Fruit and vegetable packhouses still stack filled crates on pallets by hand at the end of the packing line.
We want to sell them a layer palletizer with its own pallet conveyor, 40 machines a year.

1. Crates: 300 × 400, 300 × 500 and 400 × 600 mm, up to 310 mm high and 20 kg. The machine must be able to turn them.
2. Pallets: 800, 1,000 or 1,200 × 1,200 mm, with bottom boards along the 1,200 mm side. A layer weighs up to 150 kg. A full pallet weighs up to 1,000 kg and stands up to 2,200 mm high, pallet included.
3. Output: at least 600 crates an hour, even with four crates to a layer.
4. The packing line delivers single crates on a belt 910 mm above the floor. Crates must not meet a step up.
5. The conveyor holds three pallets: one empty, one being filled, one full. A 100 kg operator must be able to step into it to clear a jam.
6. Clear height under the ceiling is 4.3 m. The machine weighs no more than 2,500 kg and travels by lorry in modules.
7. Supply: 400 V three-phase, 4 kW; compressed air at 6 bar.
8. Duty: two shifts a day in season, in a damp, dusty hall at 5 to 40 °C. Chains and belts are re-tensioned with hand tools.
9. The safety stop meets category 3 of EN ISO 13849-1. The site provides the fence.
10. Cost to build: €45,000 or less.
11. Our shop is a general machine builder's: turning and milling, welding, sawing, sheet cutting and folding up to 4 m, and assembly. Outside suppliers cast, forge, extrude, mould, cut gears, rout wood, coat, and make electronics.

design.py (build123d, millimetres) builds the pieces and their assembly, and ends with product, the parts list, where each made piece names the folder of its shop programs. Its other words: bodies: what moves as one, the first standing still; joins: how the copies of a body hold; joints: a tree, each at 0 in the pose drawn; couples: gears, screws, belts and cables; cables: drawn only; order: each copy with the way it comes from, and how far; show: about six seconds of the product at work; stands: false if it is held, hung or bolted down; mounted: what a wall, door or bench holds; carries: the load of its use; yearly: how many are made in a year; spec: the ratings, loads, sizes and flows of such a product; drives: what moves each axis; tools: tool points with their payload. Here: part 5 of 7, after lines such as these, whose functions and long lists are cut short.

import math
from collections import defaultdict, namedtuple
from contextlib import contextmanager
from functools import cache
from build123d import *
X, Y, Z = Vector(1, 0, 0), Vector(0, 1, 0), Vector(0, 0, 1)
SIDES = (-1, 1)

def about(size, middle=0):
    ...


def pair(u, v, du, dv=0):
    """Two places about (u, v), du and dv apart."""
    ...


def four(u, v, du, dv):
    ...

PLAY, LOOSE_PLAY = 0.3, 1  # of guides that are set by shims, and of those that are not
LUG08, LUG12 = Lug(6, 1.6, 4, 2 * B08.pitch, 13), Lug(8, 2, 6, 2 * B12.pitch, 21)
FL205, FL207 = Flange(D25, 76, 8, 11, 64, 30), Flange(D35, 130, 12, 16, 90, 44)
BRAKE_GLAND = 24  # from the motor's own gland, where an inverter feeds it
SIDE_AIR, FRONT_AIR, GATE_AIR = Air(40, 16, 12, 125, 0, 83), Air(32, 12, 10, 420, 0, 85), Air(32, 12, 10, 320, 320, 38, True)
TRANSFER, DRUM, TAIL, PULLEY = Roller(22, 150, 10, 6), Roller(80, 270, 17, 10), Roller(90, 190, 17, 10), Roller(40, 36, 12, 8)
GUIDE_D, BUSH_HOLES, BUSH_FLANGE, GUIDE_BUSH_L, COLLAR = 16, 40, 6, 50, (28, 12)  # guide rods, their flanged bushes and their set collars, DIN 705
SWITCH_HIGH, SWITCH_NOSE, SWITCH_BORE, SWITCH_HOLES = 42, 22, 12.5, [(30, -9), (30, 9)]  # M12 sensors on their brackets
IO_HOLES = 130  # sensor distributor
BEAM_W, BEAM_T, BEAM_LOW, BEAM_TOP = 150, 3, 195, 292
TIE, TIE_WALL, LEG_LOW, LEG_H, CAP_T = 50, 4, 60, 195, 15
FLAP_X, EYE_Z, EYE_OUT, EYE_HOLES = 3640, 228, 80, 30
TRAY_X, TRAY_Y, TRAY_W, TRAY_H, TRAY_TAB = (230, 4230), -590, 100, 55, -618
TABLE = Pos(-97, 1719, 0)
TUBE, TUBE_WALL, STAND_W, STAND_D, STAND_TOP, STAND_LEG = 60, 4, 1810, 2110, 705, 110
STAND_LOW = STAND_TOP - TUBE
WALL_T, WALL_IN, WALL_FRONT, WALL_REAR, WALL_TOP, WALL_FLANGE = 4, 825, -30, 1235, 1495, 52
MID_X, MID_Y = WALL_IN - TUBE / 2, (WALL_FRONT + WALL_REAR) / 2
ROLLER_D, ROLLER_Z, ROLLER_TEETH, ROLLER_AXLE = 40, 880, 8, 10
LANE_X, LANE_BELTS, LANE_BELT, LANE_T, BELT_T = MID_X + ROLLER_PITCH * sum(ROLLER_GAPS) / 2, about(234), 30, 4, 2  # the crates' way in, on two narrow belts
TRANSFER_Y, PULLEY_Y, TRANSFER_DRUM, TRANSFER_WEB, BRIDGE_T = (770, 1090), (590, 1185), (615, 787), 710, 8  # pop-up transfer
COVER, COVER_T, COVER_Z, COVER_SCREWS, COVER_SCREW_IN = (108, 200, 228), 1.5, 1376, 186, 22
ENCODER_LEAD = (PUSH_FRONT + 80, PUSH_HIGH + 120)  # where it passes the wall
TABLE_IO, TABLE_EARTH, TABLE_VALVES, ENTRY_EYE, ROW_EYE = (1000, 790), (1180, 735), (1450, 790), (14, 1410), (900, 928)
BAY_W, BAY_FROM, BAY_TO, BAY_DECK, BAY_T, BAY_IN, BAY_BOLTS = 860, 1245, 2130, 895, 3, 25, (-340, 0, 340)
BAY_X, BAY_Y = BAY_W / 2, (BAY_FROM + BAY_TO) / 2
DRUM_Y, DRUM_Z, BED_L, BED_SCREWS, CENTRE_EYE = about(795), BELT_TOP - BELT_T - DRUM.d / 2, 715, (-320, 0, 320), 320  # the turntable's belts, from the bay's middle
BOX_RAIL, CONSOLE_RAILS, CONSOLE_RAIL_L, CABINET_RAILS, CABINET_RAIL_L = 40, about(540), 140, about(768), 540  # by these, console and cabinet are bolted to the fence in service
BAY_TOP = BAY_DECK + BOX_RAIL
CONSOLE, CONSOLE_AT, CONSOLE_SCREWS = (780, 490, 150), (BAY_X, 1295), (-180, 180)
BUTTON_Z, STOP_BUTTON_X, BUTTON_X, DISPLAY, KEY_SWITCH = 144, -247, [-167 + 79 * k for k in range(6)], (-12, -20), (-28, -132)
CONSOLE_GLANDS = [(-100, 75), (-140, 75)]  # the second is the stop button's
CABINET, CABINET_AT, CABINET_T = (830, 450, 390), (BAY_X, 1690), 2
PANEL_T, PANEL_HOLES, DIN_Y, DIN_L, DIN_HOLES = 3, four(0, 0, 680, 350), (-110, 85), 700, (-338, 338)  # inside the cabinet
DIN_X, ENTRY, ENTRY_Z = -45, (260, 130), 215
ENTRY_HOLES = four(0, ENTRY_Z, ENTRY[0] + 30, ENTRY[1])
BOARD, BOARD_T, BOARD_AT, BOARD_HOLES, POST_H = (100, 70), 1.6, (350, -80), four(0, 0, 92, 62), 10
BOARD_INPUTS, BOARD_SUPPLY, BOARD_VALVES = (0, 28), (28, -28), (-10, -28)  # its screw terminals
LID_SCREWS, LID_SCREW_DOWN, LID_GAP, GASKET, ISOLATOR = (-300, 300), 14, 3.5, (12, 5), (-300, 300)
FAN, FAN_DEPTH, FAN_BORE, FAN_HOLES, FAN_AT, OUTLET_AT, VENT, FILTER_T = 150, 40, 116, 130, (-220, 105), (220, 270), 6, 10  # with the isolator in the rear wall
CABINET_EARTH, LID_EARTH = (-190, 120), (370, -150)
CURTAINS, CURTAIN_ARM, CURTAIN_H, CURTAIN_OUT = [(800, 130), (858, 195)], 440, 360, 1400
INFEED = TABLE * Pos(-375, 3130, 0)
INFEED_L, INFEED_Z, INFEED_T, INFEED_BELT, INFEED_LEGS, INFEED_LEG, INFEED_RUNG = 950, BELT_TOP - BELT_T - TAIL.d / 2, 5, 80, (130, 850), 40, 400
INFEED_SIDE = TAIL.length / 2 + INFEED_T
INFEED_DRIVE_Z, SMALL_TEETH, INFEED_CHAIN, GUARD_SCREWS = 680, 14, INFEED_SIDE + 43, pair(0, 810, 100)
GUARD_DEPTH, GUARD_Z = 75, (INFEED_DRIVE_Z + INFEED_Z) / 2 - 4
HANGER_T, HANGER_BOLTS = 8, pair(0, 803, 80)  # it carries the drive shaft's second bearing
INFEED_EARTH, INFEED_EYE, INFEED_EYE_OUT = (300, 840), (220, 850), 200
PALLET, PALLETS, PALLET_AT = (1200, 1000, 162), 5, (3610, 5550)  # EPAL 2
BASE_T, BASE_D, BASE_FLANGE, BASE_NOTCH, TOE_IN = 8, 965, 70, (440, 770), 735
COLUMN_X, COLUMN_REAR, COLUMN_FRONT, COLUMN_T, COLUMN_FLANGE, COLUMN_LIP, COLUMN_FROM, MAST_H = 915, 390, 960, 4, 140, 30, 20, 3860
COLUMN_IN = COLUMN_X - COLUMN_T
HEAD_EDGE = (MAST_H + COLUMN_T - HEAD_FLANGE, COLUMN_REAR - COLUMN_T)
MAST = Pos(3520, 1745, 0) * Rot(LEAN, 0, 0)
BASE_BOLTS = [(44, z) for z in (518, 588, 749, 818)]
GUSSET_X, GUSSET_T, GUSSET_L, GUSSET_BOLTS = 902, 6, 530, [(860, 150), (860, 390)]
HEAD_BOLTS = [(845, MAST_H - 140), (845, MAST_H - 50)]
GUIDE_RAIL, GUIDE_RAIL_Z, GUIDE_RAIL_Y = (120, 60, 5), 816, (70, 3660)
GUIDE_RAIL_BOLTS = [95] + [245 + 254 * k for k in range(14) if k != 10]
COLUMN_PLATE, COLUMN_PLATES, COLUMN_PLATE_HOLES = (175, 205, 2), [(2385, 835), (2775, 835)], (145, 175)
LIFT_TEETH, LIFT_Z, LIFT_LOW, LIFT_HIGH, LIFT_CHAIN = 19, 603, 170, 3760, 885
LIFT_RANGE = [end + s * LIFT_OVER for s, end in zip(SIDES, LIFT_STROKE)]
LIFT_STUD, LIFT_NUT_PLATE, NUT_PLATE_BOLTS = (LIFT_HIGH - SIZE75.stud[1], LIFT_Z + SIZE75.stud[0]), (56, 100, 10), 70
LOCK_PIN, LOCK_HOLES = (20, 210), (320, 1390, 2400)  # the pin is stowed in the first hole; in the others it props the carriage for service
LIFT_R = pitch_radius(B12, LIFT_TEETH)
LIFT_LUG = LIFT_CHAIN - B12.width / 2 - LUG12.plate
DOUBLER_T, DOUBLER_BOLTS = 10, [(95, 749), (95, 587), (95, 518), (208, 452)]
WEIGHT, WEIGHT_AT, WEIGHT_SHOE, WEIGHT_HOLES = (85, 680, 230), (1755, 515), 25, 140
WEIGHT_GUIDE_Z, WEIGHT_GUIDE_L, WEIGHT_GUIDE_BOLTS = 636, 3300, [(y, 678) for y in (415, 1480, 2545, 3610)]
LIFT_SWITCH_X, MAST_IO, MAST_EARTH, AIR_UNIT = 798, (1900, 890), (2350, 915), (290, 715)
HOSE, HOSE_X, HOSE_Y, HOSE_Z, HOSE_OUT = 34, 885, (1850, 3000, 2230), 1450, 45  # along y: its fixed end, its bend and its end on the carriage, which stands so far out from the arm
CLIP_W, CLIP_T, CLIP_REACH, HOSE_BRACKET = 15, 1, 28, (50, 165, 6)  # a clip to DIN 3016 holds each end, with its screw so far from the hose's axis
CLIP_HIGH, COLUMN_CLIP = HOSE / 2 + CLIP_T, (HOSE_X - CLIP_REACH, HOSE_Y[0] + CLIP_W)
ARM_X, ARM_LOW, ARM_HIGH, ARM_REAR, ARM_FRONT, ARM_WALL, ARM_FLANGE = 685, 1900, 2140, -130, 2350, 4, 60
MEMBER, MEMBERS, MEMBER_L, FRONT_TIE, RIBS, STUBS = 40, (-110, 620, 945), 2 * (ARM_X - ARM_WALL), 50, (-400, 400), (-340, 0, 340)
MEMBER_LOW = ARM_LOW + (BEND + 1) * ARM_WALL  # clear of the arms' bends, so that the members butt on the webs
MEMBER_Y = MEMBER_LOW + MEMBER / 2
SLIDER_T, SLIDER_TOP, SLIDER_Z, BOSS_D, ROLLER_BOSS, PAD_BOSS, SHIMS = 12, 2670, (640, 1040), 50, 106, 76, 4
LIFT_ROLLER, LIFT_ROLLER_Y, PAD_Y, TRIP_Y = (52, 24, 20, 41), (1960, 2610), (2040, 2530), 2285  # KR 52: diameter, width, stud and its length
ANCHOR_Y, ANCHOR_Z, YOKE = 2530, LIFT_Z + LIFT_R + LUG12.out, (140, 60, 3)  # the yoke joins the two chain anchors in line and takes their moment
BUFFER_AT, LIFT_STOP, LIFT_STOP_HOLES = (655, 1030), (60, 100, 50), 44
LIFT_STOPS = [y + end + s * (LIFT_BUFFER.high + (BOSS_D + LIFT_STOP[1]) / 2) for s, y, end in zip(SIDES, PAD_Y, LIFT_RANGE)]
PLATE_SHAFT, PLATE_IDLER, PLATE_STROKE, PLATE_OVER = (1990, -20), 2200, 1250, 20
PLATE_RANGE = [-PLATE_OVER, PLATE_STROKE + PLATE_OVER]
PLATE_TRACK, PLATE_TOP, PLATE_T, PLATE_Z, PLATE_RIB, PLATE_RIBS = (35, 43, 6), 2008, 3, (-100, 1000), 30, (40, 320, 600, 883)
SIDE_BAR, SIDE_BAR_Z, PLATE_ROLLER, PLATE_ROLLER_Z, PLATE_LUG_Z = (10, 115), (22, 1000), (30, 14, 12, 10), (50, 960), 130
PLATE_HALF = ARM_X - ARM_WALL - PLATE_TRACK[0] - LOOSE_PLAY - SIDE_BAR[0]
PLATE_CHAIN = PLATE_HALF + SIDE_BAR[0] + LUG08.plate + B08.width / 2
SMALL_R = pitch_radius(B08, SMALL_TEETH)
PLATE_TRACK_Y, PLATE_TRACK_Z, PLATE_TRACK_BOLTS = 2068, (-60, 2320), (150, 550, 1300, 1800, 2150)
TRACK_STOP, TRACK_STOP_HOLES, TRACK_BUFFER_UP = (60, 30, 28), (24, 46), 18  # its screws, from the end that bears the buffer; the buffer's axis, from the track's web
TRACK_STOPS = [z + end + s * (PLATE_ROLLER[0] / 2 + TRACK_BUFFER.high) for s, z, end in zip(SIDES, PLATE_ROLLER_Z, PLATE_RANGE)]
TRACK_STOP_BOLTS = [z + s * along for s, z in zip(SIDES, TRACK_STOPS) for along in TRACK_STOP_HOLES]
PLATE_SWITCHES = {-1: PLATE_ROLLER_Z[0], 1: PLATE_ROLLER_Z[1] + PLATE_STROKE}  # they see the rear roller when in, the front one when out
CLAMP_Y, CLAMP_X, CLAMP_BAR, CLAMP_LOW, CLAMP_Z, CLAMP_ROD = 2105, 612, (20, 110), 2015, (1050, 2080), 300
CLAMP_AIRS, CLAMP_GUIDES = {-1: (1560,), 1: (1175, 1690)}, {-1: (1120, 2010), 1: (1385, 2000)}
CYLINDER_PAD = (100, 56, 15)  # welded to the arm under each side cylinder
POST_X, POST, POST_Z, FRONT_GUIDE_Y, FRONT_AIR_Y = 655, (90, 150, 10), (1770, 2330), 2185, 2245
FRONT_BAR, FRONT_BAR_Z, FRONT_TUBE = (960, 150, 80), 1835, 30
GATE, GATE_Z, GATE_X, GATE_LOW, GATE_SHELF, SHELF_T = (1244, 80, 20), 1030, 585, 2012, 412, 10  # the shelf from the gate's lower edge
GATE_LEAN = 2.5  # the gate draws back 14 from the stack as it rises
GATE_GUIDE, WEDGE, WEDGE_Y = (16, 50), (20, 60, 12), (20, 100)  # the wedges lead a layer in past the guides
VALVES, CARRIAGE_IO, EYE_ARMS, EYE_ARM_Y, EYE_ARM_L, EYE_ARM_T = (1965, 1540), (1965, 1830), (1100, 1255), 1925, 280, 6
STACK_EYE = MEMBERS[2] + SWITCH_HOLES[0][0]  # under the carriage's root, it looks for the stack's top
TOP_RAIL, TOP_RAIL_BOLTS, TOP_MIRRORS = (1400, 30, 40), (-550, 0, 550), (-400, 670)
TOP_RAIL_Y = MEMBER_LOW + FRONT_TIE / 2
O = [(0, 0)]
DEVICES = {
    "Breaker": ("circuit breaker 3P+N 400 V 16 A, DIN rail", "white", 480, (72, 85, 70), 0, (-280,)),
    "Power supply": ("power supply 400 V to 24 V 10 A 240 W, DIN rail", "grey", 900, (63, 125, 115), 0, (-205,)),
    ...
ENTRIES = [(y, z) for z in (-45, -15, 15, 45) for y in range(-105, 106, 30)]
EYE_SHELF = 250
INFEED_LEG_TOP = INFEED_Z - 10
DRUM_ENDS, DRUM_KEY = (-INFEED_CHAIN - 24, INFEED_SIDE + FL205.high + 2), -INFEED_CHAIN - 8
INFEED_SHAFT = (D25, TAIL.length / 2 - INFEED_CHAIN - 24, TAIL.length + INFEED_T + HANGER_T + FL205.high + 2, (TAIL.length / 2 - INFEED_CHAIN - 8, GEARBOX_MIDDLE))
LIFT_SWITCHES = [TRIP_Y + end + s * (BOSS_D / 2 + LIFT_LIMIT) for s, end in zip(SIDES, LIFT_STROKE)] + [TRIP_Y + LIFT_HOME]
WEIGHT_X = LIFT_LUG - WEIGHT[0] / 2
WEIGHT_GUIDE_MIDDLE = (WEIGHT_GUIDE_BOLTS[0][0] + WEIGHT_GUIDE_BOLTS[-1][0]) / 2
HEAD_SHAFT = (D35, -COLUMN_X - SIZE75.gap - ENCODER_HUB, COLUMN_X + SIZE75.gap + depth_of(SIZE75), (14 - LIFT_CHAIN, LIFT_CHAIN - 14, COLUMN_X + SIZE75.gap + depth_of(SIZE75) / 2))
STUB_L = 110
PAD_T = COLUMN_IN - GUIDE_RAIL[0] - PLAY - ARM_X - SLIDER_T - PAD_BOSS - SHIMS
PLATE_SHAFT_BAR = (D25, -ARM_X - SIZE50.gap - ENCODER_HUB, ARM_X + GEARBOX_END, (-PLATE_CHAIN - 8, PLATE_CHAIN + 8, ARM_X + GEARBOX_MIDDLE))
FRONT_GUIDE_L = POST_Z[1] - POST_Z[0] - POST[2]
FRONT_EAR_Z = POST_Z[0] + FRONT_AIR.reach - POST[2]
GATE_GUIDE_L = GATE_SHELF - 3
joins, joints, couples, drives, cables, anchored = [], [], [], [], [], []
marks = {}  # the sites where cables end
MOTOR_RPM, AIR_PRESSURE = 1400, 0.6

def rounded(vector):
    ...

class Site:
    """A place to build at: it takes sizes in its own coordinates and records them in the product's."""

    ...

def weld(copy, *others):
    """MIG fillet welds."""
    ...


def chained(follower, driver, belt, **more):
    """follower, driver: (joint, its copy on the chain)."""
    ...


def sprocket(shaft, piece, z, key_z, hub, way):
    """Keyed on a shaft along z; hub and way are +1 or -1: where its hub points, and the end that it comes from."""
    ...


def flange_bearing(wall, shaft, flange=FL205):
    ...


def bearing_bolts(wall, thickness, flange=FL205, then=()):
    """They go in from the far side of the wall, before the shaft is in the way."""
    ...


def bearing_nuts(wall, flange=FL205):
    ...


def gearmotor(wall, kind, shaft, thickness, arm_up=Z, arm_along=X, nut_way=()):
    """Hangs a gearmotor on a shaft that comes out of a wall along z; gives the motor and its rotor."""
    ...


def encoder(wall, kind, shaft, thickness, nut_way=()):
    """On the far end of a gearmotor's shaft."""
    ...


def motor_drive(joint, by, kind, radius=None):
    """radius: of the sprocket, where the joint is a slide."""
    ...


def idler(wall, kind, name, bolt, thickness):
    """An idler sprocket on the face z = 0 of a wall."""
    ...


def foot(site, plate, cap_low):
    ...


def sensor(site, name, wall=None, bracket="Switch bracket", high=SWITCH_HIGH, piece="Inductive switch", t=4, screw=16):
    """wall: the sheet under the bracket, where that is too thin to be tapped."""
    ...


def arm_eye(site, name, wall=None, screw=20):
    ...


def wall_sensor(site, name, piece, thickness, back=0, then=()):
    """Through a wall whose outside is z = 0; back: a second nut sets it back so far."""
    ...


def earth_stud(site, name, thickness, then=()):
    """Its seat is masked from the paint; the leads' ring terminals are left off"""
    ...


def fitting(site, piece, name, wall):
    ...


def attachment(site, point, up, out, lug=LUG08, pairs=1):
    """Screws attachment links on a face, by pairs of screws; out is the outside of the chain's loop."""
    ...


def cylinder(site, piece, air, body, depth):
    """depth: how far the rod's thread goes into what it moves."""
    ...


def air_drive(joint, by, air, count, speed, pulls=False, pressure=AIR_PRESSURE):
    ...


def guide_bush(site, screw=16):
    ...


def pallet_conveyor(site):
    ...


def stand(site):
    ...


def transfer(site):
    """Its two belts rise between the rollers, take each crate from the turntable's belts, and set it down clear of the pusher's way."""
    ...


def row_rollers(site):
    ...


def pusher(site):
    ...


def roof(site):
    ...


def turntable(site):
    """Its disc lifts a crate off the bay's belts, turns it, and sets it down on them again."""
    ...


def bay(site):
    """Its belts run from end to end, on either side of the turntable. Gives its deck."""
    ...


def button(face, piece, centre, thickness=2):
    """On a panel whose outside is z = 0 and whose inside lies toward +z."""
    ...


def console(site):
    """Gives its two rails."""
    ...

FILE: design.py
def cabinet(site):
    """Gives its two rails."""
    box, (length, width, high) = site.at((*CABINET_AT, BAY_TOP)), CABINET
    with site.group("cabinet", Z, 700):
        body = box.put("Cabinet body")
        feet = [box.put("Cabinet rail", (x, 0, -BOX_RAIL / 2), way=-Z) for x in CABINET_RAILS]
        weld(body, *feet, box.put("Cabinet entry end", (length / 2, 0, 0), way=X), box.put("Cabinet end", (-length / 2 - CABINET_T, 0, 0), way=-X))
        box.screws("Pillar M5x10", "Z", PANEL_HOLES, CABINET_T, 1)
        box.screws("Nut M5", "Z", PANEL_HOLES, 0, -1)
        plate = marks["panel"] = box.at((0, 0, CABINET_T + POST_H + PANEL_T))
        with plate.group("panel", Z, high):
            plate.put("Mounting panel", (0, 0, -PANEL_T))
            rails = [plate.put("DIN rail", (DIN_X, y, 0)) for y in DIN_Y]
            rail_screws = [(DIN_X + x, y) for x in DIN_HOLES for y in DIN_Y]
            plate.screws("Cap screw M5x12", "Z", rail_screws, 1, 1)
            plate.screws("Nut M5", "Z", rail_screws, -PANEL_T, -1)
        plate.screws("Cap screw M5x8", "Z", PANEL_HOLES, 0, 1)
        for piece, (*_, rail, row) in DEVICES.items():
            joins.extend([plate.put(piece, (DIN_X + x, DIN_Y[rail], 0), travel=high), rails[rail], "snap"] for x in row)
        board = marks["board"] = plate.at((*BOARD_AT, 0), along=Y)
        board.screws("Pillar M3x10", "Z", BOARD_HOLES, 0, 1)
        board.put("Interface board", (0, 0, POST_H), travel=high)
        board.screws("Cap screw M3x6", "Z", BOARD_HOLES, POST_H + BOARD_T, 1)
        entry = marks["entry"] = box.at((length / 2 + CABINET_T, 0, ENTRY_Z), X)
        entry.put("Cable entry")
        box.screws("Cap screw M5x20", "X", ENTRY_HOLES, length / 2 + CABINET_T + 12, 1)
        box.screws("Nut M5", "X", ENTRY_HOLES, length / 2, -1)
        rear = marks["cabinet"] = box.at((0, width / 2, 0), -Y)
        fan = rear.at((*FAN_AT, CABINET_T))
        fan.unit(("Fan frame", "frame"), ("Fan wheel", fan.joint("fan").body), way=Y, travel=high)  # it runs whenever the supply is on
        marks["fan"] = fan.at((0, FAN / 2, FAN_DEPTH / 2), Y)
        for centre in (FAN_AT, OUTLET_AT):
            rear.put("Filter", (*centre, 0), -Z)
            rear.screws("Cap screw M5x20", "Z", four(*centre, FAN_HOLES, FAN_HOLES), -FILTER_T, -1)
        rear.screws("Nut M5", "Z", four(*OUTLET_AT, FAN_HOLES, FAN_HOLES), CABINET_T, 1)
        button(rear, "Isolator", ISOLATOR)
        earth_stud(box.at((length / 2 + CABINET_T, *CABINET_EARTH), X), "cabinet", CABINET_T)
        for s in SIDES:
            box.rivet_nuts(5, "Y", [(x, high - LID_SCREW_DOWN) for x in LID_SCREWS], s * width / 2, s, body)
        with box.group("lid", Z, 100):
            lid = box.put("Cabinet lid", (0, 0, high + LID_GAP + CABINET_T), -Z)
            joins.append([box.put("Lid gasket", (0, 0, high + LID_GAP), way=-Z), lid, "glue"])
            earth_stud(box.at((*LID_EARTH, high + LID_GAP + CABINET_T)), "lid", CABINET_T)
        for s in SIDES:
            box.screws("Cap screw M5x16", "Y", [(x, high - LID_SCREW_DOWN) for x in LID_SCREWS], s * (width / 2 + CABINET_T), s)
    return feet


def row_table(site):
    stand(site)
    transfer(site)
    row_rollers(site)
    turntable(site)
    deck = bay(site)
    pusher(site)
    arm_eye(site.at((*ENTRY_EYE, STAND_TOP + BAY_T), along=-X), "entry eye", screw=25)
    out = Y.rotate(Axis.Z, -5.5)
    for k, (x, y) in enumerate(CURTAINS, 1):  # stowed on the rollers for shipping; they come out at the rear, past the console
        first = {"after": {"light curtain 2": CURTAIN_OUT}} if k == 1 else {}
        seat = marks[f"light curtain {k}"] = site.at((x, y, ROLLER_Z + ROLLER_D / 2)).joint(f"light curtain {k}", "slide", out, range=[0, CURTAIN_OUT], loose=True, **first)
        seat.put("Light curtain", way=out, travel=CURTAIN_OUT)
    roof(site)
    # Cabinet and console ride on the bay for shipping; in service they hang on the site's fence, with stop button and isolator 1200 above the floor
    joins.extend([rail, deck, "rests"] for rail in cabinet(site) + console(site))


# ---------------------------------------------------------------- infeed
def infeed(site):
    bed = site.put("Infeed bed", (0, 0, INFEED_Z + TAIL.d / 2))
    sides = [site.put(piece, (s * (INFEED_SIDE - INFEED_T / 2), 0, 0), way=s * X) for s, piece in zip(SIDES, ("Infeed drive side", "Infeed side"))]
    weld(bed, *sides)
    x, legs = INFEED_SIDE + INFEED_LEG / 2, {}
    for s, side in zip(SIDES, sides):
        for y in INFEED_LEGS:
            legs[s, y] = site.put("Infeed leg", (s * x, y, (INFEED_LEG_TOP + STAND_LEG) / 2), way=s * X)
            weld(legs[s, y], side, site.put("Small cap", (s * x, y, STAND_LEG), way=-Z))
        weld(site.put("Infeed tie", (s * x, sum(INFEED_LEGS) / 2, INFEED_RUNG), way=s * X), *[legs[s, y] for y in INFEED_LEGS])
    for y in INFEED_LEGS:
        weld(site.put("Infeed rung", (0, y, INFEED_RUNG), way=-Y), *[legs[s, y] for s in SIDES])
    for s, y in legs:
        foot(site.at((s * x, y, 0), along=Y), "Table foot", STAND_LEG - CAP_T)
    earth_stud(site.at((INFEED_SIDE, *INFEED_EARTH), X), "infeed", INFEED_T)
    for s, piece in zip(SIDES, ("Post reflector", "Photocell")):
        side = site.at((s * INFEED_SIDE, INFEED_EYE[0], INFEED_EYE[1] - EYE_Z), along=-s * Y)
        side.put("Infeed eye bracket", way=Y)
        side.bolts(6, 16, "Y", pair(0, EYE_Z, EYE_HOLES), 4, 1, 4 + INFEED_T)
        eye = side.at((0, INFEED_EYE_OUT, EYE_SHELF + 4), along=-X)
        eye.put(piece)
        eye.put("Nut M10", (0, 0, -4), -Z, travel=50)
    marks["infeed eye"] = eye.at((0, -22, 72), -Y)
    drum = site.at((0, 0, INFEED_Z), X, Z).joint("infeed")
    seats = [site.at((s * INFEED_SIDE, 0, INFEED_Z), s * X) for s in SIDES]
    for seat in seats:
        bearing_bolts(seat, INFEED_T)
    head = "infeed", drum.put("Infeed drum", way=X)
    for seat in seats:
        flange_bearing(seat, drum)
        bearing_nuts(seat)
    wheel = "infeed", sprocket(drum, "Small sprocket", -INFEED_CHAIN, DRUM_KEY, -1, -1)
    wall = site.at((-TAIL.length / 2, 0, INFEED_DRIVE_Z), X, -Z)
    shaft = wall.joint("infeed shaft")
    bearing_bolts(wall.at(along=Y), INFEED_T)
    shaft.put("Infeed shaft", travel=250)
    flange_bearing(wall.at(along=Y), shaft)
    bearing_nuts(wall.at(along=Y))
    pinion = "infeed shaft", sprocket(shaft, "Small sprocket", TAIL.length / 2 - INFEED_CHAIN, INFEED_SHAFT[3][0], -1, -1)
    motor_drive("infeed", gearmotor(wall, "Feed", shaft, INFEED_T), "Feed")
    far = site.at((INFEED_SIDE + HANGER_T, 0, INFEED_DRIVE_Z), X)
    with far.group("hanger", Z, 100):
        site.put("Bearing hanger", (INFEED_SIDE, 0, 0))
        bearing_bolts(far, HANGER_T)
    site.bolts(8, 25, "X", HANGER_BOLTS, INFEED_SIDE + HANGER_T, 1, HANGER_T + INFEED_T)
    flange_bearing(far, shaft)
    bearing_nuts(far)
    chained(pinion, wheel, site.at((-INFEED_CHAIN, 0, 0), X).wind("Infeed chain"))
    axle = site.at((0, INFEED_L, INFEED_Z), X)
    tails = [axle.at((0, 0, z)).joint(f"tail roller {k}") for k, z in enumerate(about(TAIL.length / 2), 1)]
    shells = axle.step([axle.copy("Tail roller axle"), *[tail.copy("Tail roller") for tail in tails]], X, 100)[1:]
    for s, tail, shell in zip(SIDES, tails, shells):
        axle.screws("Bolt M10x25", "Z", O, s * INFEED_SIDE, s)
        chained((tail.body, shell), head, site.at((s * TAIL.length / 4, INFEED_L / 2, INFEED_Z), X).wind("Infeed belt"))
    for y, z in GUARD_SCREWS:
        site.put("Guard spacer", (-INFEED_SIDE - (GUARD_DEPTH - COVER_T) / 2, y, z), way=-X)
    site.put("Infeed guard", (-INFEED_SIDE - GUARD_DEPTH, 0, GUARD_Z), X, way=-X)
    site.screws("Cap screw M5x80", "X", GUARD_SCREWS, -INFEED_SIDE - GUARD_DEPTH, -1)


# ---------------------------------------------------------------- carriage and mast
def gate_site(site):
    """At the gate's lower edge; y is the way that it rises."""
    return site.at((0, GATE_LOW, GATE_Z), Z.rotate(Axis.X, -GATE_LEAN))


def carriage_frame(site):
    first = site.put("Root member", (0, MEMBER_Y, MEMBERS[2]))
    ribs = [site.put("Root rib", (x, MEMBER_Y, sum(MEMBERS[1:]) / 2), way=-Y) for x in RIBS]
    weld(first, *ribs, *[site.put("Root stub", (x, MEMBER_Y, MEMBERS[2] - (MEMBER + STUB_L) / 2), way=-Y) for x in STUBS])
    members = [first, *[site.put("Cross member", (0, MEMBER_Y, z), way=-Y) for z in MEMBERS[1::-1]], site.put("Front tie", (0, TOP_RAIL_Y, ARM_FRONT - FRONT_TIE / 2), way=-Y)]
    weld(members[1], *ribs)
    gate, sliders = gate_site(site), []
    for s, piece in zip(SIDES, ("Left arm", "Right arm")):
        arm, face = site.put(piece, way=s * X), s * (ARM_X + SLIDER_T)
        slider = site.put("Slider plate", (s * (ARM_X + SLIDER_T / 2), 0, 0), way=s * X)
        weld(arm, *members, slider, *[site.put("Clamp post", (s * POST_X, ARM_HIGH, z), way=Y) for z in POST_Z])
        weld(arm, *[site.put("Cylinder pad", (s * ARM_X, CLAMP_Y, z), s * X, Z) for z in CLAMP_AIRS[s]])
        pads = [(y, GUIDE_RAIL_Z) for y in PAD_Y] + [(TRIP_Y, COLUMN_FRONT + SWITCH_HIGH)] * (s > 0)  # the last trips the home and limit switches
        weld(slider, *[site.put("Roller boss", (face, y, z), s * X) for y, z in lift_rollers()], *[site.put("Pad boss", (face, y, z), s * X) for y, z in pads])
        weld(slider, site.put("Chain anchor", (face, ANCHOR_Y, ANCHOR_Z), along=s * X, way=s * X))
        shelf = gate.put("Gate shelf", (s * GATE_X, GATE_SHELF + SHELF_T * (s < 0), 0), s * Y, s * X, Y)
        weld(shelf, slider)
        x, z = s * (ARM_X - ARM_FLANGE - GATE_GUIDE[0]), -GATE[2] / 2 - LOOSE_PLAY
        guide = gate.put("Gate guide", (x, GATE_SHELF - GATE_GUIDE_L / 2, z), along=s * X, way=-s * X)
        weld(guide, shelf, arm, *[gate.put("Entry wedge", (x, y, z - GATE_GUIDE[1]), along=s * X, way=-s * X) for y in WEDGE_Y])
        sliders.append(slider)
    weld(site.put("Hose bracket", (ARM_X, HOSE_Y[2] + CLIP_W, HOSE_Z + CLIP_HIGH), way=X), "Right arm-1")
    weld(site.put("Carriage yoke", (0, ANCHOR_Y, ANCHOR_Z), way=Y, travel=250), *sliders)
    site.rivet_nuts(8, "Z", [(x, TOP_RAIL_Y) for x in TOP_RAIL_BOLTS], ARM_FRONT, 1, members[-1])


def lift_rollers():
    return [(y, z) for y in LIFT_ROLLER_Y for z in about(GUIDE_RAIL[1] + LIFT_ROLLER[0] + LOOSE_PLAY, GUIDE_RAIL_Z)]


def layer_plate(site):
    idlers, seats = {}, [site.at((s * ARM_X, *PLATE_SHAFT), s * X) for s in SIDES]
    for s in SIDES:
        site.put("Plate track", (s * (ARM_X - ARM_WALL), PLATE_TRACK_Y, 0), s * Y, -s * X, -s * X, 10, [Z * 2500])
        site.screws("Bolt M6x10", "X", [(PLATE_TRACK_Y, z) for z in PLATE_TRACK_BOLTS], s * ARM_X, s)
        idlers[s] = idler(site.at((s * (ARM_X - ARM_WALL), PLATE_SHAFT[0], PLATE_IDLER), -s * X), "Plate", f"plate idler {len(idlers) + 1}", "Bolt M12x25", ARM_WALL)
        wall_sensor(site.at((s * ARM_X, PLATE_TRACK_Y, PLATE_SWITCHES[s]), s * X), f"plate switch {s}", "Inductive switch", ARM_WALL + PLATE_TRACK[2], 4)
        site.put("Buffer", (s * BUFFER_AT[0], ARM_LOW, BUFFER_AT[1]), -Y, travel=20)
        site.put("Nut M10", (s * BUFFER_AT[0], ARM_LOW + ARM_WALL, BUFFER_AT[1]), Y, travel=20, then=[-s * X * 150])
    for seat in seats:
        bearing_bolts(seat, ARM_WALL, then=[-Z * 100, X * 300])
    plate = site.at((0, PLATE_TOP, sum(PLATE_Z) / 2)).joint("plate", "slide", range=PLATE_RANGE)
    plate = site.on(plate.body)
    with site.group("plate", -Z, 1200):
        sheet = plate.put("Layer plate", (0, PLATE_TOP, 0))
        ribs = [plate.put("Plate rib", (0, PLATE_TOP - PLATE_T - PLATE_RIB / 2, z), way=-Y) for z in PLATE_RIBS]
        weld(sheet, *ribs)  # TIG stitches
        for s in SIDES:
            weld(plate.put("Plate side", (s * (PLATE_HALF + SIDE_BAR[0] / 2), 0, 0), way=s * X), sheet, *ribs)
        links, face = {}, PLATE_HALF + SIDE_BAR[0]
        for s in SIDES:
            plate.screws("Plate roller", "X", [(PLATE_TRACK_Y, z) for z in PLATE_ROLLER_Z], s * face, s)
            links[s] = attachment(plate, (s * face, PLATE_SHAFT[0] + SMALL_R, PLATE_LUG_Z), s * X, Y, pairs=2)
    for s in SIDES:
        for end, z in zip(SIDES, TRACK_STOPS):
            stop = site.at((s * (ARM_X - ARM_WALL - PLATE_TRACK[2]), PLATE_TRACK_Y, z), -s * X, end * Z)
            with stop.group("track stop", Z, 150):
                stop.put("Track stop")
                stop.put("Track buffer", (0, 0, TRACK_BUFFER_UP), -X, travel=20)
        site.screws("Bolt M8x25", "X", [(PLATE_TRACK_Y, z) for z in TRACK_STOP_BOLTS], s * ARM_X, s)
    shaft = site.at((0, *PLATE_SHAFT), X).joint("plate shaft")
    with site.group("plate shaft", -Z, 200):
        shaft.put("Plate shaft")
        wheels = {s: ("plate shaft", sprocket(shaft, "Small sprocket", s * PLATE_CHAIN, PLATE_SHAFT_BAR[3][s > 0], s, s)) for s in SIDES}
    for seat in seats:
        flange_bearing(seat, shaft)
        bearing_nuts(seat)
    motor_drive("plate", gearmotor(site.at((ARM_X, *PLATE_SHAFT), X, Z), "Plate", shaft, ARM_WALL, arm_up=-Z), "Plate", SMALL_R)
    encoder(site.at((-ARM_X, *PLATE_SHAFT), -X, Z), "Plate", shaft, ARM_WALL)
    chains = {s: site.at((s * PLATE_CHAIN, 0, 0), X).wind("Plate chain") for s in SIDES}
    chained(wheels[1], links[1], chains[1])
    for s in SIDES:
        chained(idlers[s], wheels[s], chains[s])


def clamps(site):
    gate, flange = gate_site(site), GATE_SHELF + SHELF_T
    gate.at((GATE_X, GATE_SHELF, 0)).joint("gate", "slide", Y, range=[0, GATE_AIR.stroke])
    gate.on("gate").put("Gate bar", way=Z)
    airs = [cylinder(gate.at((s * GATE_X, flange, 0), -Y, -s * Z), "Gate", GATE_AIR, "gate", GATE[1] - flange + GATE_AIR.reach + GATE_AIR.out) for s in SIDES]
    air_drive("gate", airs[1], GATE_AIR, 2, 300, pulls=True)
    for s, name in zip(SIDES, ("left clamp", "right clamp")):
        site.at((s * ARM_X, CLAMP_Y, CLAMP_AIRS[s][0])).joint(name, "slide", -s * X, range=[0, SIDE_AIR.stroke])
        bar = site.on(name)
        flange = ARM_X + CYLINDER_PAD[2]
        airs = [cylinder(site.at((s * flange, CLAMP_Y, z), -s * X, s * Z), "Side", SIDE_AIR, name, CLAMP_X + CLAMP_BAR[0] - flange + SIDE_AIR.reach) for z in CLAMP_AIRS[s]]
        bar.put(name.capitalize(), (s * CLAMP_X, 0, 0), way=-s * X)  # the piston rods are turned into it by their flats
        for z in CLAMP_GUIDES[s]:
            seat = site.at((s * ARM_X, CLAMP_Y, z), s * X, Z)
            seat.rivet_nuts(5, "Z", pair(0, 0, BUSH_HOLES), 0, 1, "Right arm-1" if s > 0 else "Left arm-1")
            guide_bush(seat, 20)
            bar.put("Clamp rod", (s * (CLAMP_X + CLAMP_BAR[0] + CLAMP_ROD / 2), CLAMP_Y, z), s * X, travel=CLAMP_ROD)
            collar = seat.at((0, 0, GUIDE_BUSH_L + SIDE_AIR.stroke)).on(name)  # drawn at the full stroke; set in to suit the layer, the collars stop both bars equally far from the middle
            collar.put("Set collar")
            collar.screws("Set screw M6x6", "Y", [(0, COLLAR[1] / 2)], COLLAR[0] / 2, 1)
        bar.screws("Sunk screw M8x35", "X", [(CLAMP_Y, z) for z in CLAMP_GUIDES[s]], s * CLAMP_X, -s)
        air_drive(name, airs[0], SIDE_AIR, len(airs), 200, pressure=AIR_PRESSURE / len(airs))  # a regulator gives the right pair 3 bar, so that both sides press alike
    site.at((POST_X, FRONT_GUIDE_Y, FRONT_EAR_Z)).joint("front clamp", "slide", range=[0, FRONT_AIR.stroke])
    bar = site.on("front clamp")
    with site.group("front clamp", Y, 400):
        tube = bar.put("Front clamp tube", (0, FRONT_GUIDE_Y, FRONT_EAR_Z + POST[2] / 2))
        weld(tube, bar.put("Front clamp", (0, FRONT_GUIDE_Y - (FRONT_TUBE + FRONT_BAR[1]) / 2, FRONT_BAR_Z), way=-Y))
        weld(tube, *[bar.put("Front clamp ear", (s * POST_X, FRONT_GUIDE_Y, FRONT_EAR_Z + POST[2] * (s < 0)), s * Z, s * X, s * X) for s in SIDES])
        for s in SIDES:
            guide_bush(bar.at((s * POST_X, FRONT_GUIDE_Y, FRONT_EAR_Z + POST[2])))
            guide_bush(bar.at((s * POST_X, FRONT_GUIDE_Y, FRONT_EAR_Z), -Z, Y))
            site.put("Front guide", (s * POST_X, FRONT_GUIDE_Y, POST_Z[1] - FRONT_GUIDE_L / 2), travel=FRONT_GUIDE_L)
    for face, out in ((POST_Z[0], -1), (POST_Z[1] + POST[2], 1)):
        site.screws("Cap screw M8x25", "Z", pair(0, FRONT_GUIDE_Y, 2 * POST_X), face, out)
    airs = [cylinder(site.at((s * POST_X, FRONT_AIR_Y, POST_Z[0])), "Front", FRONT_AIR, "front clamp", POST[2]) for s in SIDES]
    air_drive("front clamp", airs[1], FRONT_AIR, 2, 200, pulls=True)


def carriage(site):
    """Gives its two attachment links."""
    carriage_frame(site)
    layer_plate(site)
    clamps(site)
    links = {}
    for s in SIDES:
        face = ARM_X + SLIDER_T
        site.step([site.at((s * (face + ROLLER_BOSS), y, z), s * X).copy("Lift roller") for y, z in lift_rollers()], s * X, LIFT_ROLLER[3] + 2)
        for y in PAD_Y:  # leaves are taken out of each pack or added, 0 to 8, until the pad has its play on the rail
            site.put("Shim pack", (s * (face + PAD_BOSS), y, GUIDE_RAIL_Z), s * X)
            site.put("Side pad", (s * (face + PAD_BOSS + SHIMS), y, GUIDE_RAIL_Z), s * X)
        for piece, under in (("Wide washer M8", 9), ("Bolt M8x25", 7)):
            site.screws(piece, "X", [(y, GUIDE_RAIL_Z) for y in PAD_Y], s * (face + PAD_BOSS + SHIMS + PAD_T - under), s)
        links[s] = attachment(site, (s * LIFT_LUG, ANCHOR_Y, LIFT_Z + LIFT_R), s * X, Z, LUG12, 2)
    fitting(site.at((ARM_X, *VALVES), X, Z), "Valve terminal", "valves", "Right arm-1")
    fitting(site.at((ARM_X, *CARRIAGE_IO), X, Z), "Sensor distributor", "carriage sensors", "Right arm-1")
    clip = site.at((ARM_X + HOSE_OUT - CLIP_REACH, HOSE_Y[2] + CLIP_W, HOSE_Z + CLIP_HIGH), -Z)
    clip.put("Hose clip", travel=50)
    clip.bolts(6, 16, "Z", O, 2 * CLIP_T, 1, 2 * CLIP_T + HOSE_BRACKET[2])
    for z in EYE_ARMS:
        arm_eye(site.at((ARM_X, EYE_ARM_Y, z), X, Y), f"lane eye {z}", "Right arm-1")
    sensor(site.at((0, MEMBER_LOW, STACK_EYE), -Y, -Z), "stack eye", "Root member-1", piece="Barrel photocell")
    rail = site.at((0, TOP_RAIL_Y, ARM_FRONT + TOP_RAIL[2] / 2))
    rail.rivet_nuts(10, "Z", [(x, 0) for x in TOP_MIRRORS], TOP_RAIL[2] / 2, 1, rail.put("Top rail"))
    rail.screws("Bolt M8x55", "Z", [(x, 0) for x in TOP_RAIL_BOLTS], TOP_RAIL[2] / 2, 1)
    rail.screws("Round reflector", "Z", [(x, 0) for x in TOP_MIRRORS], TOP_RAIL[2] / 2, 1)
    return links


def mast(site):
    """Gives its head."""
    base = site.put("Base plate")
    anchored.append(base)
    weld(base, site.put("Left gusset", way=Y), site.put("Right gusset", way=Y))
    idlers, weights = {}, {}
    for s, name in zip(SIDES, ("left", "right")):
        face = s * COLUMN_X
        with site.group("column", Y, 600):
            site.put(f"{name.title()} column")
            with site.group("guide rail", -s * X, 200):
                rail = site.put("Guide rail", (s * (COLUMN_IN - GUIDE_RAIL[0] / 2), 0, GUIDE_RAIL_Z), s * Z, s * X)
                site.rivet_nuts(10, "X", [(y, GUIDE_RAIL_Z) for y in GUIDE_RAIL_BOLTS], s * COLUMN_IN, s, rail)
                site.rivet_nuts(10, "X", [p for y in LIFT_STOPS for p in pair(y, GUIDE_RAIL_Z, LIFT_STOP_HOLES)], s * (COLUMN_IN - GUIDE_RAIL[0]), -s, rail)
            site.put("Idler doubler", (s * (COLUMN_IN - DOUBLER_T / 2), 0, 0), way=-s * X, travel=200)
            site.put("Weight guide", (s * COLUMN_IN, WEIGHT_GUIDE_MIDDLE, WEIGHT_GUIDE_Z), along=s * X, way=-s * X, travel=200)
            site.screws("Bolt M10x25", "X", [(y, GUIDE_RAIL_Z) for y in GUIDE_RAIL_BOLTS], face, s)
            site.screws("Bolt M10x16", "X", DOUBLER_BOLTS, face, s)
            site.bolts(8, 16, "X", WEIGHT_GUIDE_BOLTS, face, s, 2 * COLUMN_T, [-s * X * 250])
            if s > 0:
                earth_stud(site.at((face, *MAST_EARTH), X), "mast", COLUMN_T, [-Z * 250])
            for middle in COLUMN_PLATES * (s < 0):
                site.rivet_nuts(5, "X", four(*middle, *COLUMN_PLATE_HOLES), face, -1, "Left column-1")
                site.put("Column plate", (face, *middle), -X)
                site.screws("Cap screw M5x16", "X", four(*middle, *COLUMN_PLATE_HOLES), face - COLUMN_PLATE[2], -1)
            idlers[s] = idler(site.at((s * (COLUMN_IN - DOUBLER_T), LIFT_LOW, LIFT_Z), -s * X, -Z), "Lift", f"{name} lift idler", "Bolt M16x30", DOUBLER_T + COLUMN_T)
        site.bolts(12, 25, "X", BASE_BOLTS, s * (COLUMN_X + BASE_T), s, BASE_T + COLUMN_T, [-s * X * 250])
        site.bolts(12, 25, "Z", [(s * x, y) for x, y in GUSSET_BOLTS], COLUMN_REAR - GUSSET_T, -1, GUSSET_T + COLUMN_T, [-s * X * 250])
        weight = site.at((s * WEIGHT_X, *WEIGHT_AT)).joint(f"{name} weight", "slide", Y).at(along=s * X)
        with site.group("counterweight", Y, 2600):
            weight.put("Counterweight")
            for end in SIDES:
                weight.put("Weight shoe", (0, end * (WEIGHT[1] + WEIGHT_SHOE) / 2, 0), -Y, way=end * Y)
                weight.screws("Wide washer M8", "Y", pair(0, 0, 0, WEIGHT_HOLES), end * (WEIGHT[1] / 2 + WEIGHT_SHOE), end)
                weight.screws("Cap screw M8x40", "Y", pair(0, 0, 0, WEIGHT_HOLES), end * (WEIGHT[1] / 2 + WEIGHT_SHOE + 2), end)
            weights[s] = attachment(weight, (WEIGHT[0] / 2, 0, LIFT_Z - LIFT_R - WEIGHT_AT[1]), X, -Z, LUG12)
    site.at((0, ANCHOR_Y, GUIDE_RAIL_Z)).joint("lift", "slide", Y, range=LIFT_RANGE)
    with site.group("carriage", Y, 2100):
        links = carriage(site.on("lift"))
    shaft = site.at((0, LIFT_HIGH, LIFT_Z), X, Z).joint("head shaft")
    seats = {s: site.at((s * COLUMN_X, LIFT_HIGH, LIFT_Z), s * X, Z) for s in SIDES}
    for s in SIDES:
        for end, y in zip(SIDES, LIFT_STOPS):
            stop = site.at((s * (COLUMN_IN - GUIDE_RAIL[0]), y, GUIDE_RAIL_Z), -s * X, -end * Y)
            stop.put("Lift stop")
            stop.screws("Bolt M10x80", "Z", pair(0, 0, LIFT_STOP_HOLES), LIFT_STOP[0], 1)
            stop.put("Lift buffer", (LIFT_STOP[1] / 2, 0, LIFT_STOP[0] / 2), X, travel=20)
        bearing_bolts(seats[s], COLUMN_T, FL207)
    site.put("Lift nut plate", (COLUMN_IN, *LIFT_STUD), -X, way=Y, travel=250)
    site.screws("Bolt M10x16", "X", pair(*LIFT_STUD, 0, NUT_PLATE_BOLTS), COLUMN_X, 1)
    with site.group("head shaft", Y, 300):
        shaft.put("Head shaft")
        wheels = {s: ("head shaft", sprocket(shaft, "Lift sprocket", s * LIFT_CHAIN, HEAD_SHAFT[3][s > 0], -s, s)) for s in SIDES}
    for seat in seats.values():
        flange_bearing(seat, shaft, FL207)
        bearing_nuts(seat, FL207)
    motor = gearmotor(site.at((COLUMN_X, LIFT_HIGH, LIFT_Z), X, -Y), "Lift", shaft, COLUMN_T, arm_along=-Y)
    motor_drive("lift", motor, "Lift", LIFT_R)
    encoder(seats[-1], "Lift", shaft, COLUMN_T)
    chains = {s: site.at((s * LIFT_CHAIN, 0, 0), X).wind("Lift chain") for s in SIDES}
    chained(wheels[1], links[1], chains[1])
    for s in SIDES:
        chained(idlers[s], wheels[s], chains[s])
        chained(weights[s], idlers[s], chains[s])
    head = site.put("Mast head", way=Y, travel=300)
    for face, out in ((COLUMN_FRONT + COLUMN_T, 1), (HEAD_EDGE[1], -1)):
        for s in SIDES:
            site.bolts(10, 20, "Z", [(s * x, y) for x, y in HEAD_BOLTS], face, out, 2 * COLUMN_T, [-s * X * 250, -Y * 400])
    for k, y in enumerate(LIFT_SWITCHES):
        sensor(site.at((LIFT_SWITCH_X, y, COLUMN_FRONT)), f"lift switch {k}", "Right column-1")
    fitting(site.at((COLUMN_X, *MAST_IO), X), "Sensor distributor", "mast sensors", "Right column-1")
    fitting(site.at((COLUMN_X, *AIR_UNIT), X, -Z), "Air unit", "air", "Right column-1")
    clip = site.at((*COLUMN_CLIP, COLUMN_FRONT))
    clip.rivet_nuts(6, "Z", O, 0, 1, "Right column-1")
    clip.put("Hose clip", travel=50)
    clip.screws("Bolt M6x16", "Z", O, 2 * CLIP_T, 1)
    pin = site.at((COLUMN_X, LOCK_HOLES[0], GUIDE_RAIL_Z), X).joint("locking pin", "slide", range=[0, LOCK_PIN[1] + 10], loose=True)
    pin.put("Locking pin", travel=LOCK_PIN[1] + 10)
    return head


floor = Site(Location())
with floor.group("pallet conveyor", Z, 1000):
    pallet_conveyor(floor)
with floor.group("row table", Z, 2000):
    row_table(Site(TABLE))
with floor.group("infeed", Z, 2000):
    infeed(Site(INFEED))
stack = [floor.put("Pallet", (*PALLET_AT, k * PALLET[2]), travel=1000) for k in range(PALLETS)]
with floor.group("mast", Z, 3000):
    stack.append(mast(Site(MAST)))
joins.extend([upper, lower, "rests"] for lower, upper in zip(stack, stack[1:-1]))
anchored.append(stack[0])


# ================================================================ cables and air tubes where they are hidden
table, lift_frame, infeed_frame = Site(TABLE), Site(MAST), Site(INFEED)
lifted = lift_frame.on("lift")
POWER, SIGNAL, LEAD, WIRING, AIR = 10, 8, 4, 6, 6  # diameters
BEIGE, WHITE, SLATE, BLACK, SKY, EARTH = "#d6d0bd plastic", "#dcdfe0 plastic", "#55585a plastic", "black rubber", "#2a7fd0 plastic", "#b9c42c plastic"
ROOF_Z, UNDER_Z, RISER_X, DROP_X, CROSSING_Y, OVER_TRAY = WALL_TOP + 12, STAND_LOW - 15, 930, 1690, 4800, BEAM_LOW - 25
UNDER_ARMS = 885  # where tubes and leads cross under the carriage's root
grommets = iter(ENTRIES)
INVERTERS = {"head shaft": ("Large inverter", 0), "plate shaft": ("Large inverter", 1), "turntable": ("Inverter", 0), "pusher shaft": ("Inverter", 1)}  # their brake relays stand in this order
STARTERS = ["rollers", "turntable drum", "transfer drum", "infeed shaft", "short conveyor", "long conveyor"]


def cable(d, finish, trail):
    """Straight from corner to corner, with a bend of up to eight diameters at each."""
    through = [[trail[0][0], trail[0][1], trail[1][1] - trail[0][1]]]
    for (_, before), (body, corner), (_, after) in zip(trail, trail[1:], trail[2:]):
        back, on = corner - before, after - corner
        ends = [(before == trail[0][1], back.length), (after == trail[-1][1], on.length)]
        cut = min(8 * d, *[length * (0.9 if last else 0.48) for last, length in ends])
        through += [[body, corner - back.normalized() * cut, back], [body, corner + on.normalized() * cut, on]]
    through.append([trail[-1][0], trail[-1][1], trail[-1][1] - trail[-2][1]])
    cables.append({"d": d, "finish": finish, "through": [[body, rounded(point), rounded(way.normalized())] for body, point, way in through]})


def terminal(device, k=0, dx=0, dy=0, high=None):
    """A device's top, and a corner above it."""
    *_, (_, _, top), rail, row = DEVICES[device]
    x, y = DIN_X + row[k] + dx, DIN_Y[rail] + dy
    return marks["panel"].trail((x, y, top), (x, y, high or top + 30))


def out_of_cabinet(start=None, *device):
    """From a device through the next grommet; gives the trail and the corner outside, in the table's coordinates."""
    y, z = next(grommets)
    high = ENTRY_Z + z - CABINET_T - POST_H - PANEL_T
    corner = Vector(RISER_X + 14 * (abs(z) < 30), CABINET_AT[1] + y, BAY_TOP + ENTRY_Z + z)
    inside = terminal(start, *device, high=high) if isinstance(start, str) else start
    return inside + marks["panel"].trail((CABINET[0] / 2 - 70, y, high)) + table.trail(corner), corner

def gland(motor, run=120):
    return marks[motor].trail(*[(run, 0, 35)] * bool(run), (0, 0, 35), (0, 0, 0))


def feeds(motor):
    """An inverter's motor cable and its brake's; gives for each its number, diameter, way out of the cabinet, corner and gland."""
    starts = (INVERTERS[motor], ("Brake relay", list(INVERTERS).index(motor)))
    return [(k, d, *out_of_cabinet(*start), name) for k, (d, start, name) in enumerate(zip((POWER, WIRING), starts, (motor, f"{motor} brake")))]


def from_starter(motor):
    return out_of_cabinet("Motor starter", STARTERS.index(motor))


def plug(sensor):
    return marks[sensor].trail((0, 0, 0), (0, 0, 16))


def port(distributor, k):
    x, y = -39 + 26 * (k // 2), 12 * SIDES[k % 2]
    return marks[distributor].trail((x, y, 60 + 4 * k), (x, y, 32))


def trunk(distributor, side):
    return marks[distributor].trail((side * 140, 17, 16), (side * (IO_HOLES / 2 - 10), 17, 16))


def coil(corner, k, small=False):
    """Spare length, coiled on the table's roof; then down the right wall to the floor. The loom lies in two layers of five."""
    (middle, radius), (layer, lane) = (Vector(860, 430), 110) if small else (Vector(1290, 560), 240), divmod(k, 5)
    rim = [middle + Vector(radius + 14 * lane, 0).rotate(Axis.Z, 150 + 45 * step) for step in range(14)]
    heights = [ROOF_Z + 12 * (lane + layer) + 3 * step + 5 * lane * (1 + math.sin(step * math.pi / 4 + k)) for step in range(len(rim))]
    x, y, over = corner.X + 14 * lane, WALL_REAR - 60 - 12 * k - radius / 4, WALL_TOP + 75 + 12 * layer
    return table.trail((corner.X, corner.Y, over), (x, WALL_REAR - 20, over), *[(p.X, p.Y, z) for p, z in zip(rim, heights)], (MID_X + WALL_IN - 60, y, over), (DROP_X + 12 * lane, y, over), (DROP_X + 12 * lane, y, POWER / 2 + 10 * layer))


def to_mast(k, x):
    """Across the floor behind the carriage."""
    return table.trail((DROP_X + 12 * (k % 3), CROSSING_Y - TABLE.position.Y + 12 * k, POWER / 2)) + floor.trail((MAST.position.X + x, CROSSING_Y + 12 * k, POWER / 2))


def on_column(k, y):
    """The loom's place on the outside of the right column."""
    layer, lane = divmod(k, 5)
    return lift_frame.trail((COLUMN_X + 14 + 12 * layer, y, COLUMN_REAR + 80 - 12 * lane))


def up_column(k):
    return to_mast(k, COLUMN_X + 14 + 12 * (k // 5)) + on_column(k, 3060 + 12 * k)


def hose(dx=0, dz=0):
    """The loop that follows the carriage, clipped to the right column near the middle of the lift's travel."""
    low, high = COLUMN_FRONT + CLIP_HIGH + dz, HOSE_Z - dz
    return lift_frame.trail((HOSE_X + dx, HOSE_Y[0], low), (HOSE_X + dx, HOSE_Y[1], low)) + lifted.trail(*[(ARM_X + HOSE_OUT + dx, y, high) for y in HOSE_Y[1:]])


def into_hose(k, dx, dz):
    y, z = HOSE_Y[0] - 150 - 14 * k, COLUMN_FRONT + CLIP_HIGH + dz
    return on_column(k, y) + lift_frame.trail((COLUMN_X + 14 + 12 * (k // 5), y, z), (HOSE_X + dx, y + 50, z)) + hose(dx, dz)[1:3]


def down_leg(k):
    """Under the stand's right rail and down behind its front leg. The modules are wired together across the floor, as in service"""
    x, y = STAND_W - 12 * k, TUBE / 2 + 10
    return table.trail((x, 1000, UNDER_Z), (x, y, UNDER_Z), (x, y, 60), (DROP_X + 12 * (2 - k), y + 40, POWER / 2), (DROP_X + 12 * (2 - k), -200, POWER / 2))


def to_tray(corner, k):
    x, y = TABLE.position.X + DROP_X + 12 * k, TRAY_Y + 15 * k
    return table.trail((corner.X, corner.Y, UNDER_Z)) + down_leg(2 - k) + floor.trail((x, -470, POWER / 2), (x, -470, OVER_TRAY), (x, y, OVER_TRAY))


def out_at_rear(x, k):
    """Under the stand, down behind its middle leg, and away on the floor."""
    y = STAND_D + TUBE / 2 + 15
    return table.trail((x, STAND_D - 150, UNDER_Z), (BAY_W + 14 * k, STAND_D - TUBE, UNDER_Z), (BAY_W + 14 * k, y, UNDER_Z), (BAY_W + 14 * k, y, 7), (BAY_W + 14 * k, y + 500, 7))


def supply():
    plug_site = table.at((1200, 3050, 32.2), along=Vector(1, 0.6))
    plug_site.put("Mains plug")
    isolator = lambda dx, dz: marks["cabinet"].trail(*[(ISOLATOR[0] + dx, ISOLATOR[1] + dz, z) for z in (45, 100)])
    trail, corner = out_of_cabinet(isolator(0, 0))
    cable(13, BEIGE, trail + table.trail((corner.X, corner.Y, UNDER_Z)) + out_at_rear(corner.X, 5) + plug_site.trail((-150, 0, -10), (-60, 0, 0), (0, 0, 0)))
    cable(WIRING, BLACK, isolator(-6, -4) + terminal("Breaker", high=160)[::-1])
    inverters, starters = list(INVERTERS.values()), [("Motor starter", n) for n in range(len(STARTERS))]
    brakes = [("Brake relay", n) for n in range(len(INVERTERS))]
    mains = [(("Breaker", 0, 20), ("Power supply", 0, -15)), (("Breaker", 0, -20), ("Contactor", 0, -10)), (("Contactor", 0, 10), ("Contactor", 1, -10)), (("Contactor", 1, 10), ("Terminal strip", 0, -44, 10))]
    mains += [(("Terminal strip", 0, -40 + 5 * k, -10), (*device, 0, -20)) for k, device in enumerate(inverters + brakes + starters)]
    control = [(("Power supply", 0, 15), ("Fuse block", 0, -20)), (("Fuse block", 0, 20), ("PLC", 0, -90)), (("Fuse block", 0, 10, -15), ("Safety relay", 0, -24, -22))]
    control += [(("Safety relay", 0, 24, -22 + 10 * n), ("Contactor", n, 0, -15)) for n in range(2)]
    control += [(("Safety relay", 0, -24 + 8 * n, 22), (*device, -20, 20)) for n, device in enumerate(inverters)]  # safe torque off
    control += [(("Safety relay", 0, -24, -10), ("PLC", 0, 92, -10))]
    control += [(("PLC", 0, -80 + 14 * n, 20), (*device, 0, 20)) for n, device in enumerate(inverters + starters)]
    control += [((*device, 20, 20), (*brake, 0, 20)) for device, brake in zip(inverters, brakes)]
    for finish, high, wires in ((BLACK, 160, mains), (SKY, 150, control)):
        for start, end in wires:
            cable(LEAD, finish, terminal(*start, high=high) + terminal(*end, high=high)[::-1])
    cable(LEAD, SKY, terminal("Fuse block", 0, -10, 15, high=200) + marks["fan"].trail((0, 0, 35), (0, 0, 0)))
    for start, end in ((("PLC", 0, 80, -20), BOARD_INPUTS), (("Fuse block", 0, 0, -15), BOARD_SUPPLY)):
        cable(LEAD, SKY, terminal(*start, high=150) + marks["board"].trail((*end, 150), (*end, POST_H + BOARD_T)))


def table_drives():
    down = lambda corner: table.trail((corner.X, corner.Y, UNDER_Z))
    trail, corner = from_starter("rollers")
    cable(POWER, BLACK, trail + down(corner) + table.trail((corner.X, 260, UNDER_Z), (720, 260, UNDER_Z), (660, 260, 675), (450, 260, 675), (450, 45, 804)) + gland("rollers", 0))
    for k, d, trail, corner, name in feeds("turntable"):
        y = 1420 - 14 * k
        cable(d, BLACK, trail + down(corner) + table.trail((720, y, UNDER_Z), (660, y, 675), (LANE_X - 34, y, 675)) + gland(name, 0))
    for name, y, z in (("turntable drum", BAY_Y + DRUM_Y[0], DRUM_Z), ("transfer drum", *TRANSFER_DRUM)):
        trail, corner = from_starter(name)
        cable(SIGNAL, BLACK, trail + down(corner) + table.trail((720, y + 80, UNDER_Z), (720, y, z)) + marks[name].trail((0, 0, 0)))
    for k, d, trail, corner, name in feeds("pusher shaft"):
        cable(d, BEIGE, trail + table.trail((corner.X, corner.Y, 740), (1660 + 10 * k, 1400, 740), (1660 + 10 * k, 170, 740), (1640, 170, 1193 - BRAKE_GLAND * k)) + gland(name, 0))
    trail, corner = from_starter("infeed shaft")
    cable(POWER, BEIGE, trail + table.trail((corner.X + 60, corner.Y, 1000), (corner.X + 60, corner.Y, UNDER_Z)) + out_at_rear(corner.X + 60, 4) + infeed_frame.trail((TAIL.length / -2 + 9, 34, POWER / 2)) + gland("infeed shaft"))


def table_controls():
    face = marks["console"]
    for d, start, centre, x in ((POWER, ("PLC", 0, -15), CONSOLE_GLANDS[0], BUTTON_X[0]), (WIRING, ("Safety relay", 0, 0, -22), CONSOLE_GLANDS[1], STOP_BUTTON_X)):
        trail, corner = out_of_cabinet(*start)
        inside = face.trail((CONSOLE[0] / 2 + 110, *centre), (x + 100, *centre), (x, -BUTTON_Z, 90), (x, -BUTTON_Z, 45))
        cable(d, WHITE, trail + table.trail((corner.X, corner.Y, BAY_TOP + CONSOLE[1] / 2 - centre[0])) + inside)
    buttons = [(x, -BUTTON_Z, 45) for x in BUTTON_X] + [(DISPLAY[0], -DISPLAY[1], 35), (KEY_SWITCH[0], -KEY_SWITCH[1], 45)]
    for (x0, y0, z0), (x1, y1, z1) in zip(buttons, buttons[1:]):
        cable(LEAD, SKY, face.trail((x0 + 5, y0, z0), (x0 + 5, y0, 65), (x1 - 5, y1, 65), (x1 - 5, y1, z1)))
    for k in range(2):
        trail, corner = out_of_cabinet("Safety relay", 0, 12 * k, -8)
        top = marks[f"light curtain {k + 1}"].trail((40, 200, 60), (0, 90, CURTAIN_H - 30), (0, 25, CURTAIN_H - 30))
        cable(WIRING, WHITE, trail + table.trail((corner.X + 40, corner.Y, 930), (1000 + 8 * k, WALL_REAR + 30, 930)) + top)
    trail, corner = out_of_cabinet("PLC", 0, 60)
    high = WALL_TOP - 20
    inside = table.trail((40, WALL_REAR + 12, high), (40, *ENCODER_LEAD), (-130, *ENCODER_LEAD))
    cable(WIRING, SLATE, trail + table.trail((corner.X, corner.Y, high), (corner.X, WALL_REAR + 12, high)) + inside + marks["Pusher encoder"].trail((0, -80, 20), (0, -45, 20)))
    trail, corner = out_of_cabinet("PLC", 0, 15, -20)
    to_eye = infeed_frame.trail((INFEED_SIDE + 90, -100, POWER / 2), (INFEED_SIDE + 90, INFEED_LEGS[0], POWER / 2), *[(INFEED_SIDE + INFEED_LEG + 6, INFEED_LEGS[0], z) for z in (130, 800)], (INFEED_SIDE + INFEED_EYE_OUT + 65, INFEED_EYE[0], 850))
    cable(LEAD + 1, SLATE, trail + table.trail((corner.X + 75, corner.Y, 1000), (corner.X + 75, corner.Y, UNDER_Z)) + out_at_rear(corner.X + 75, 6) + to_eye + marks["infeed eye"].trail((0, 0, 43), (0, 0, 0)))
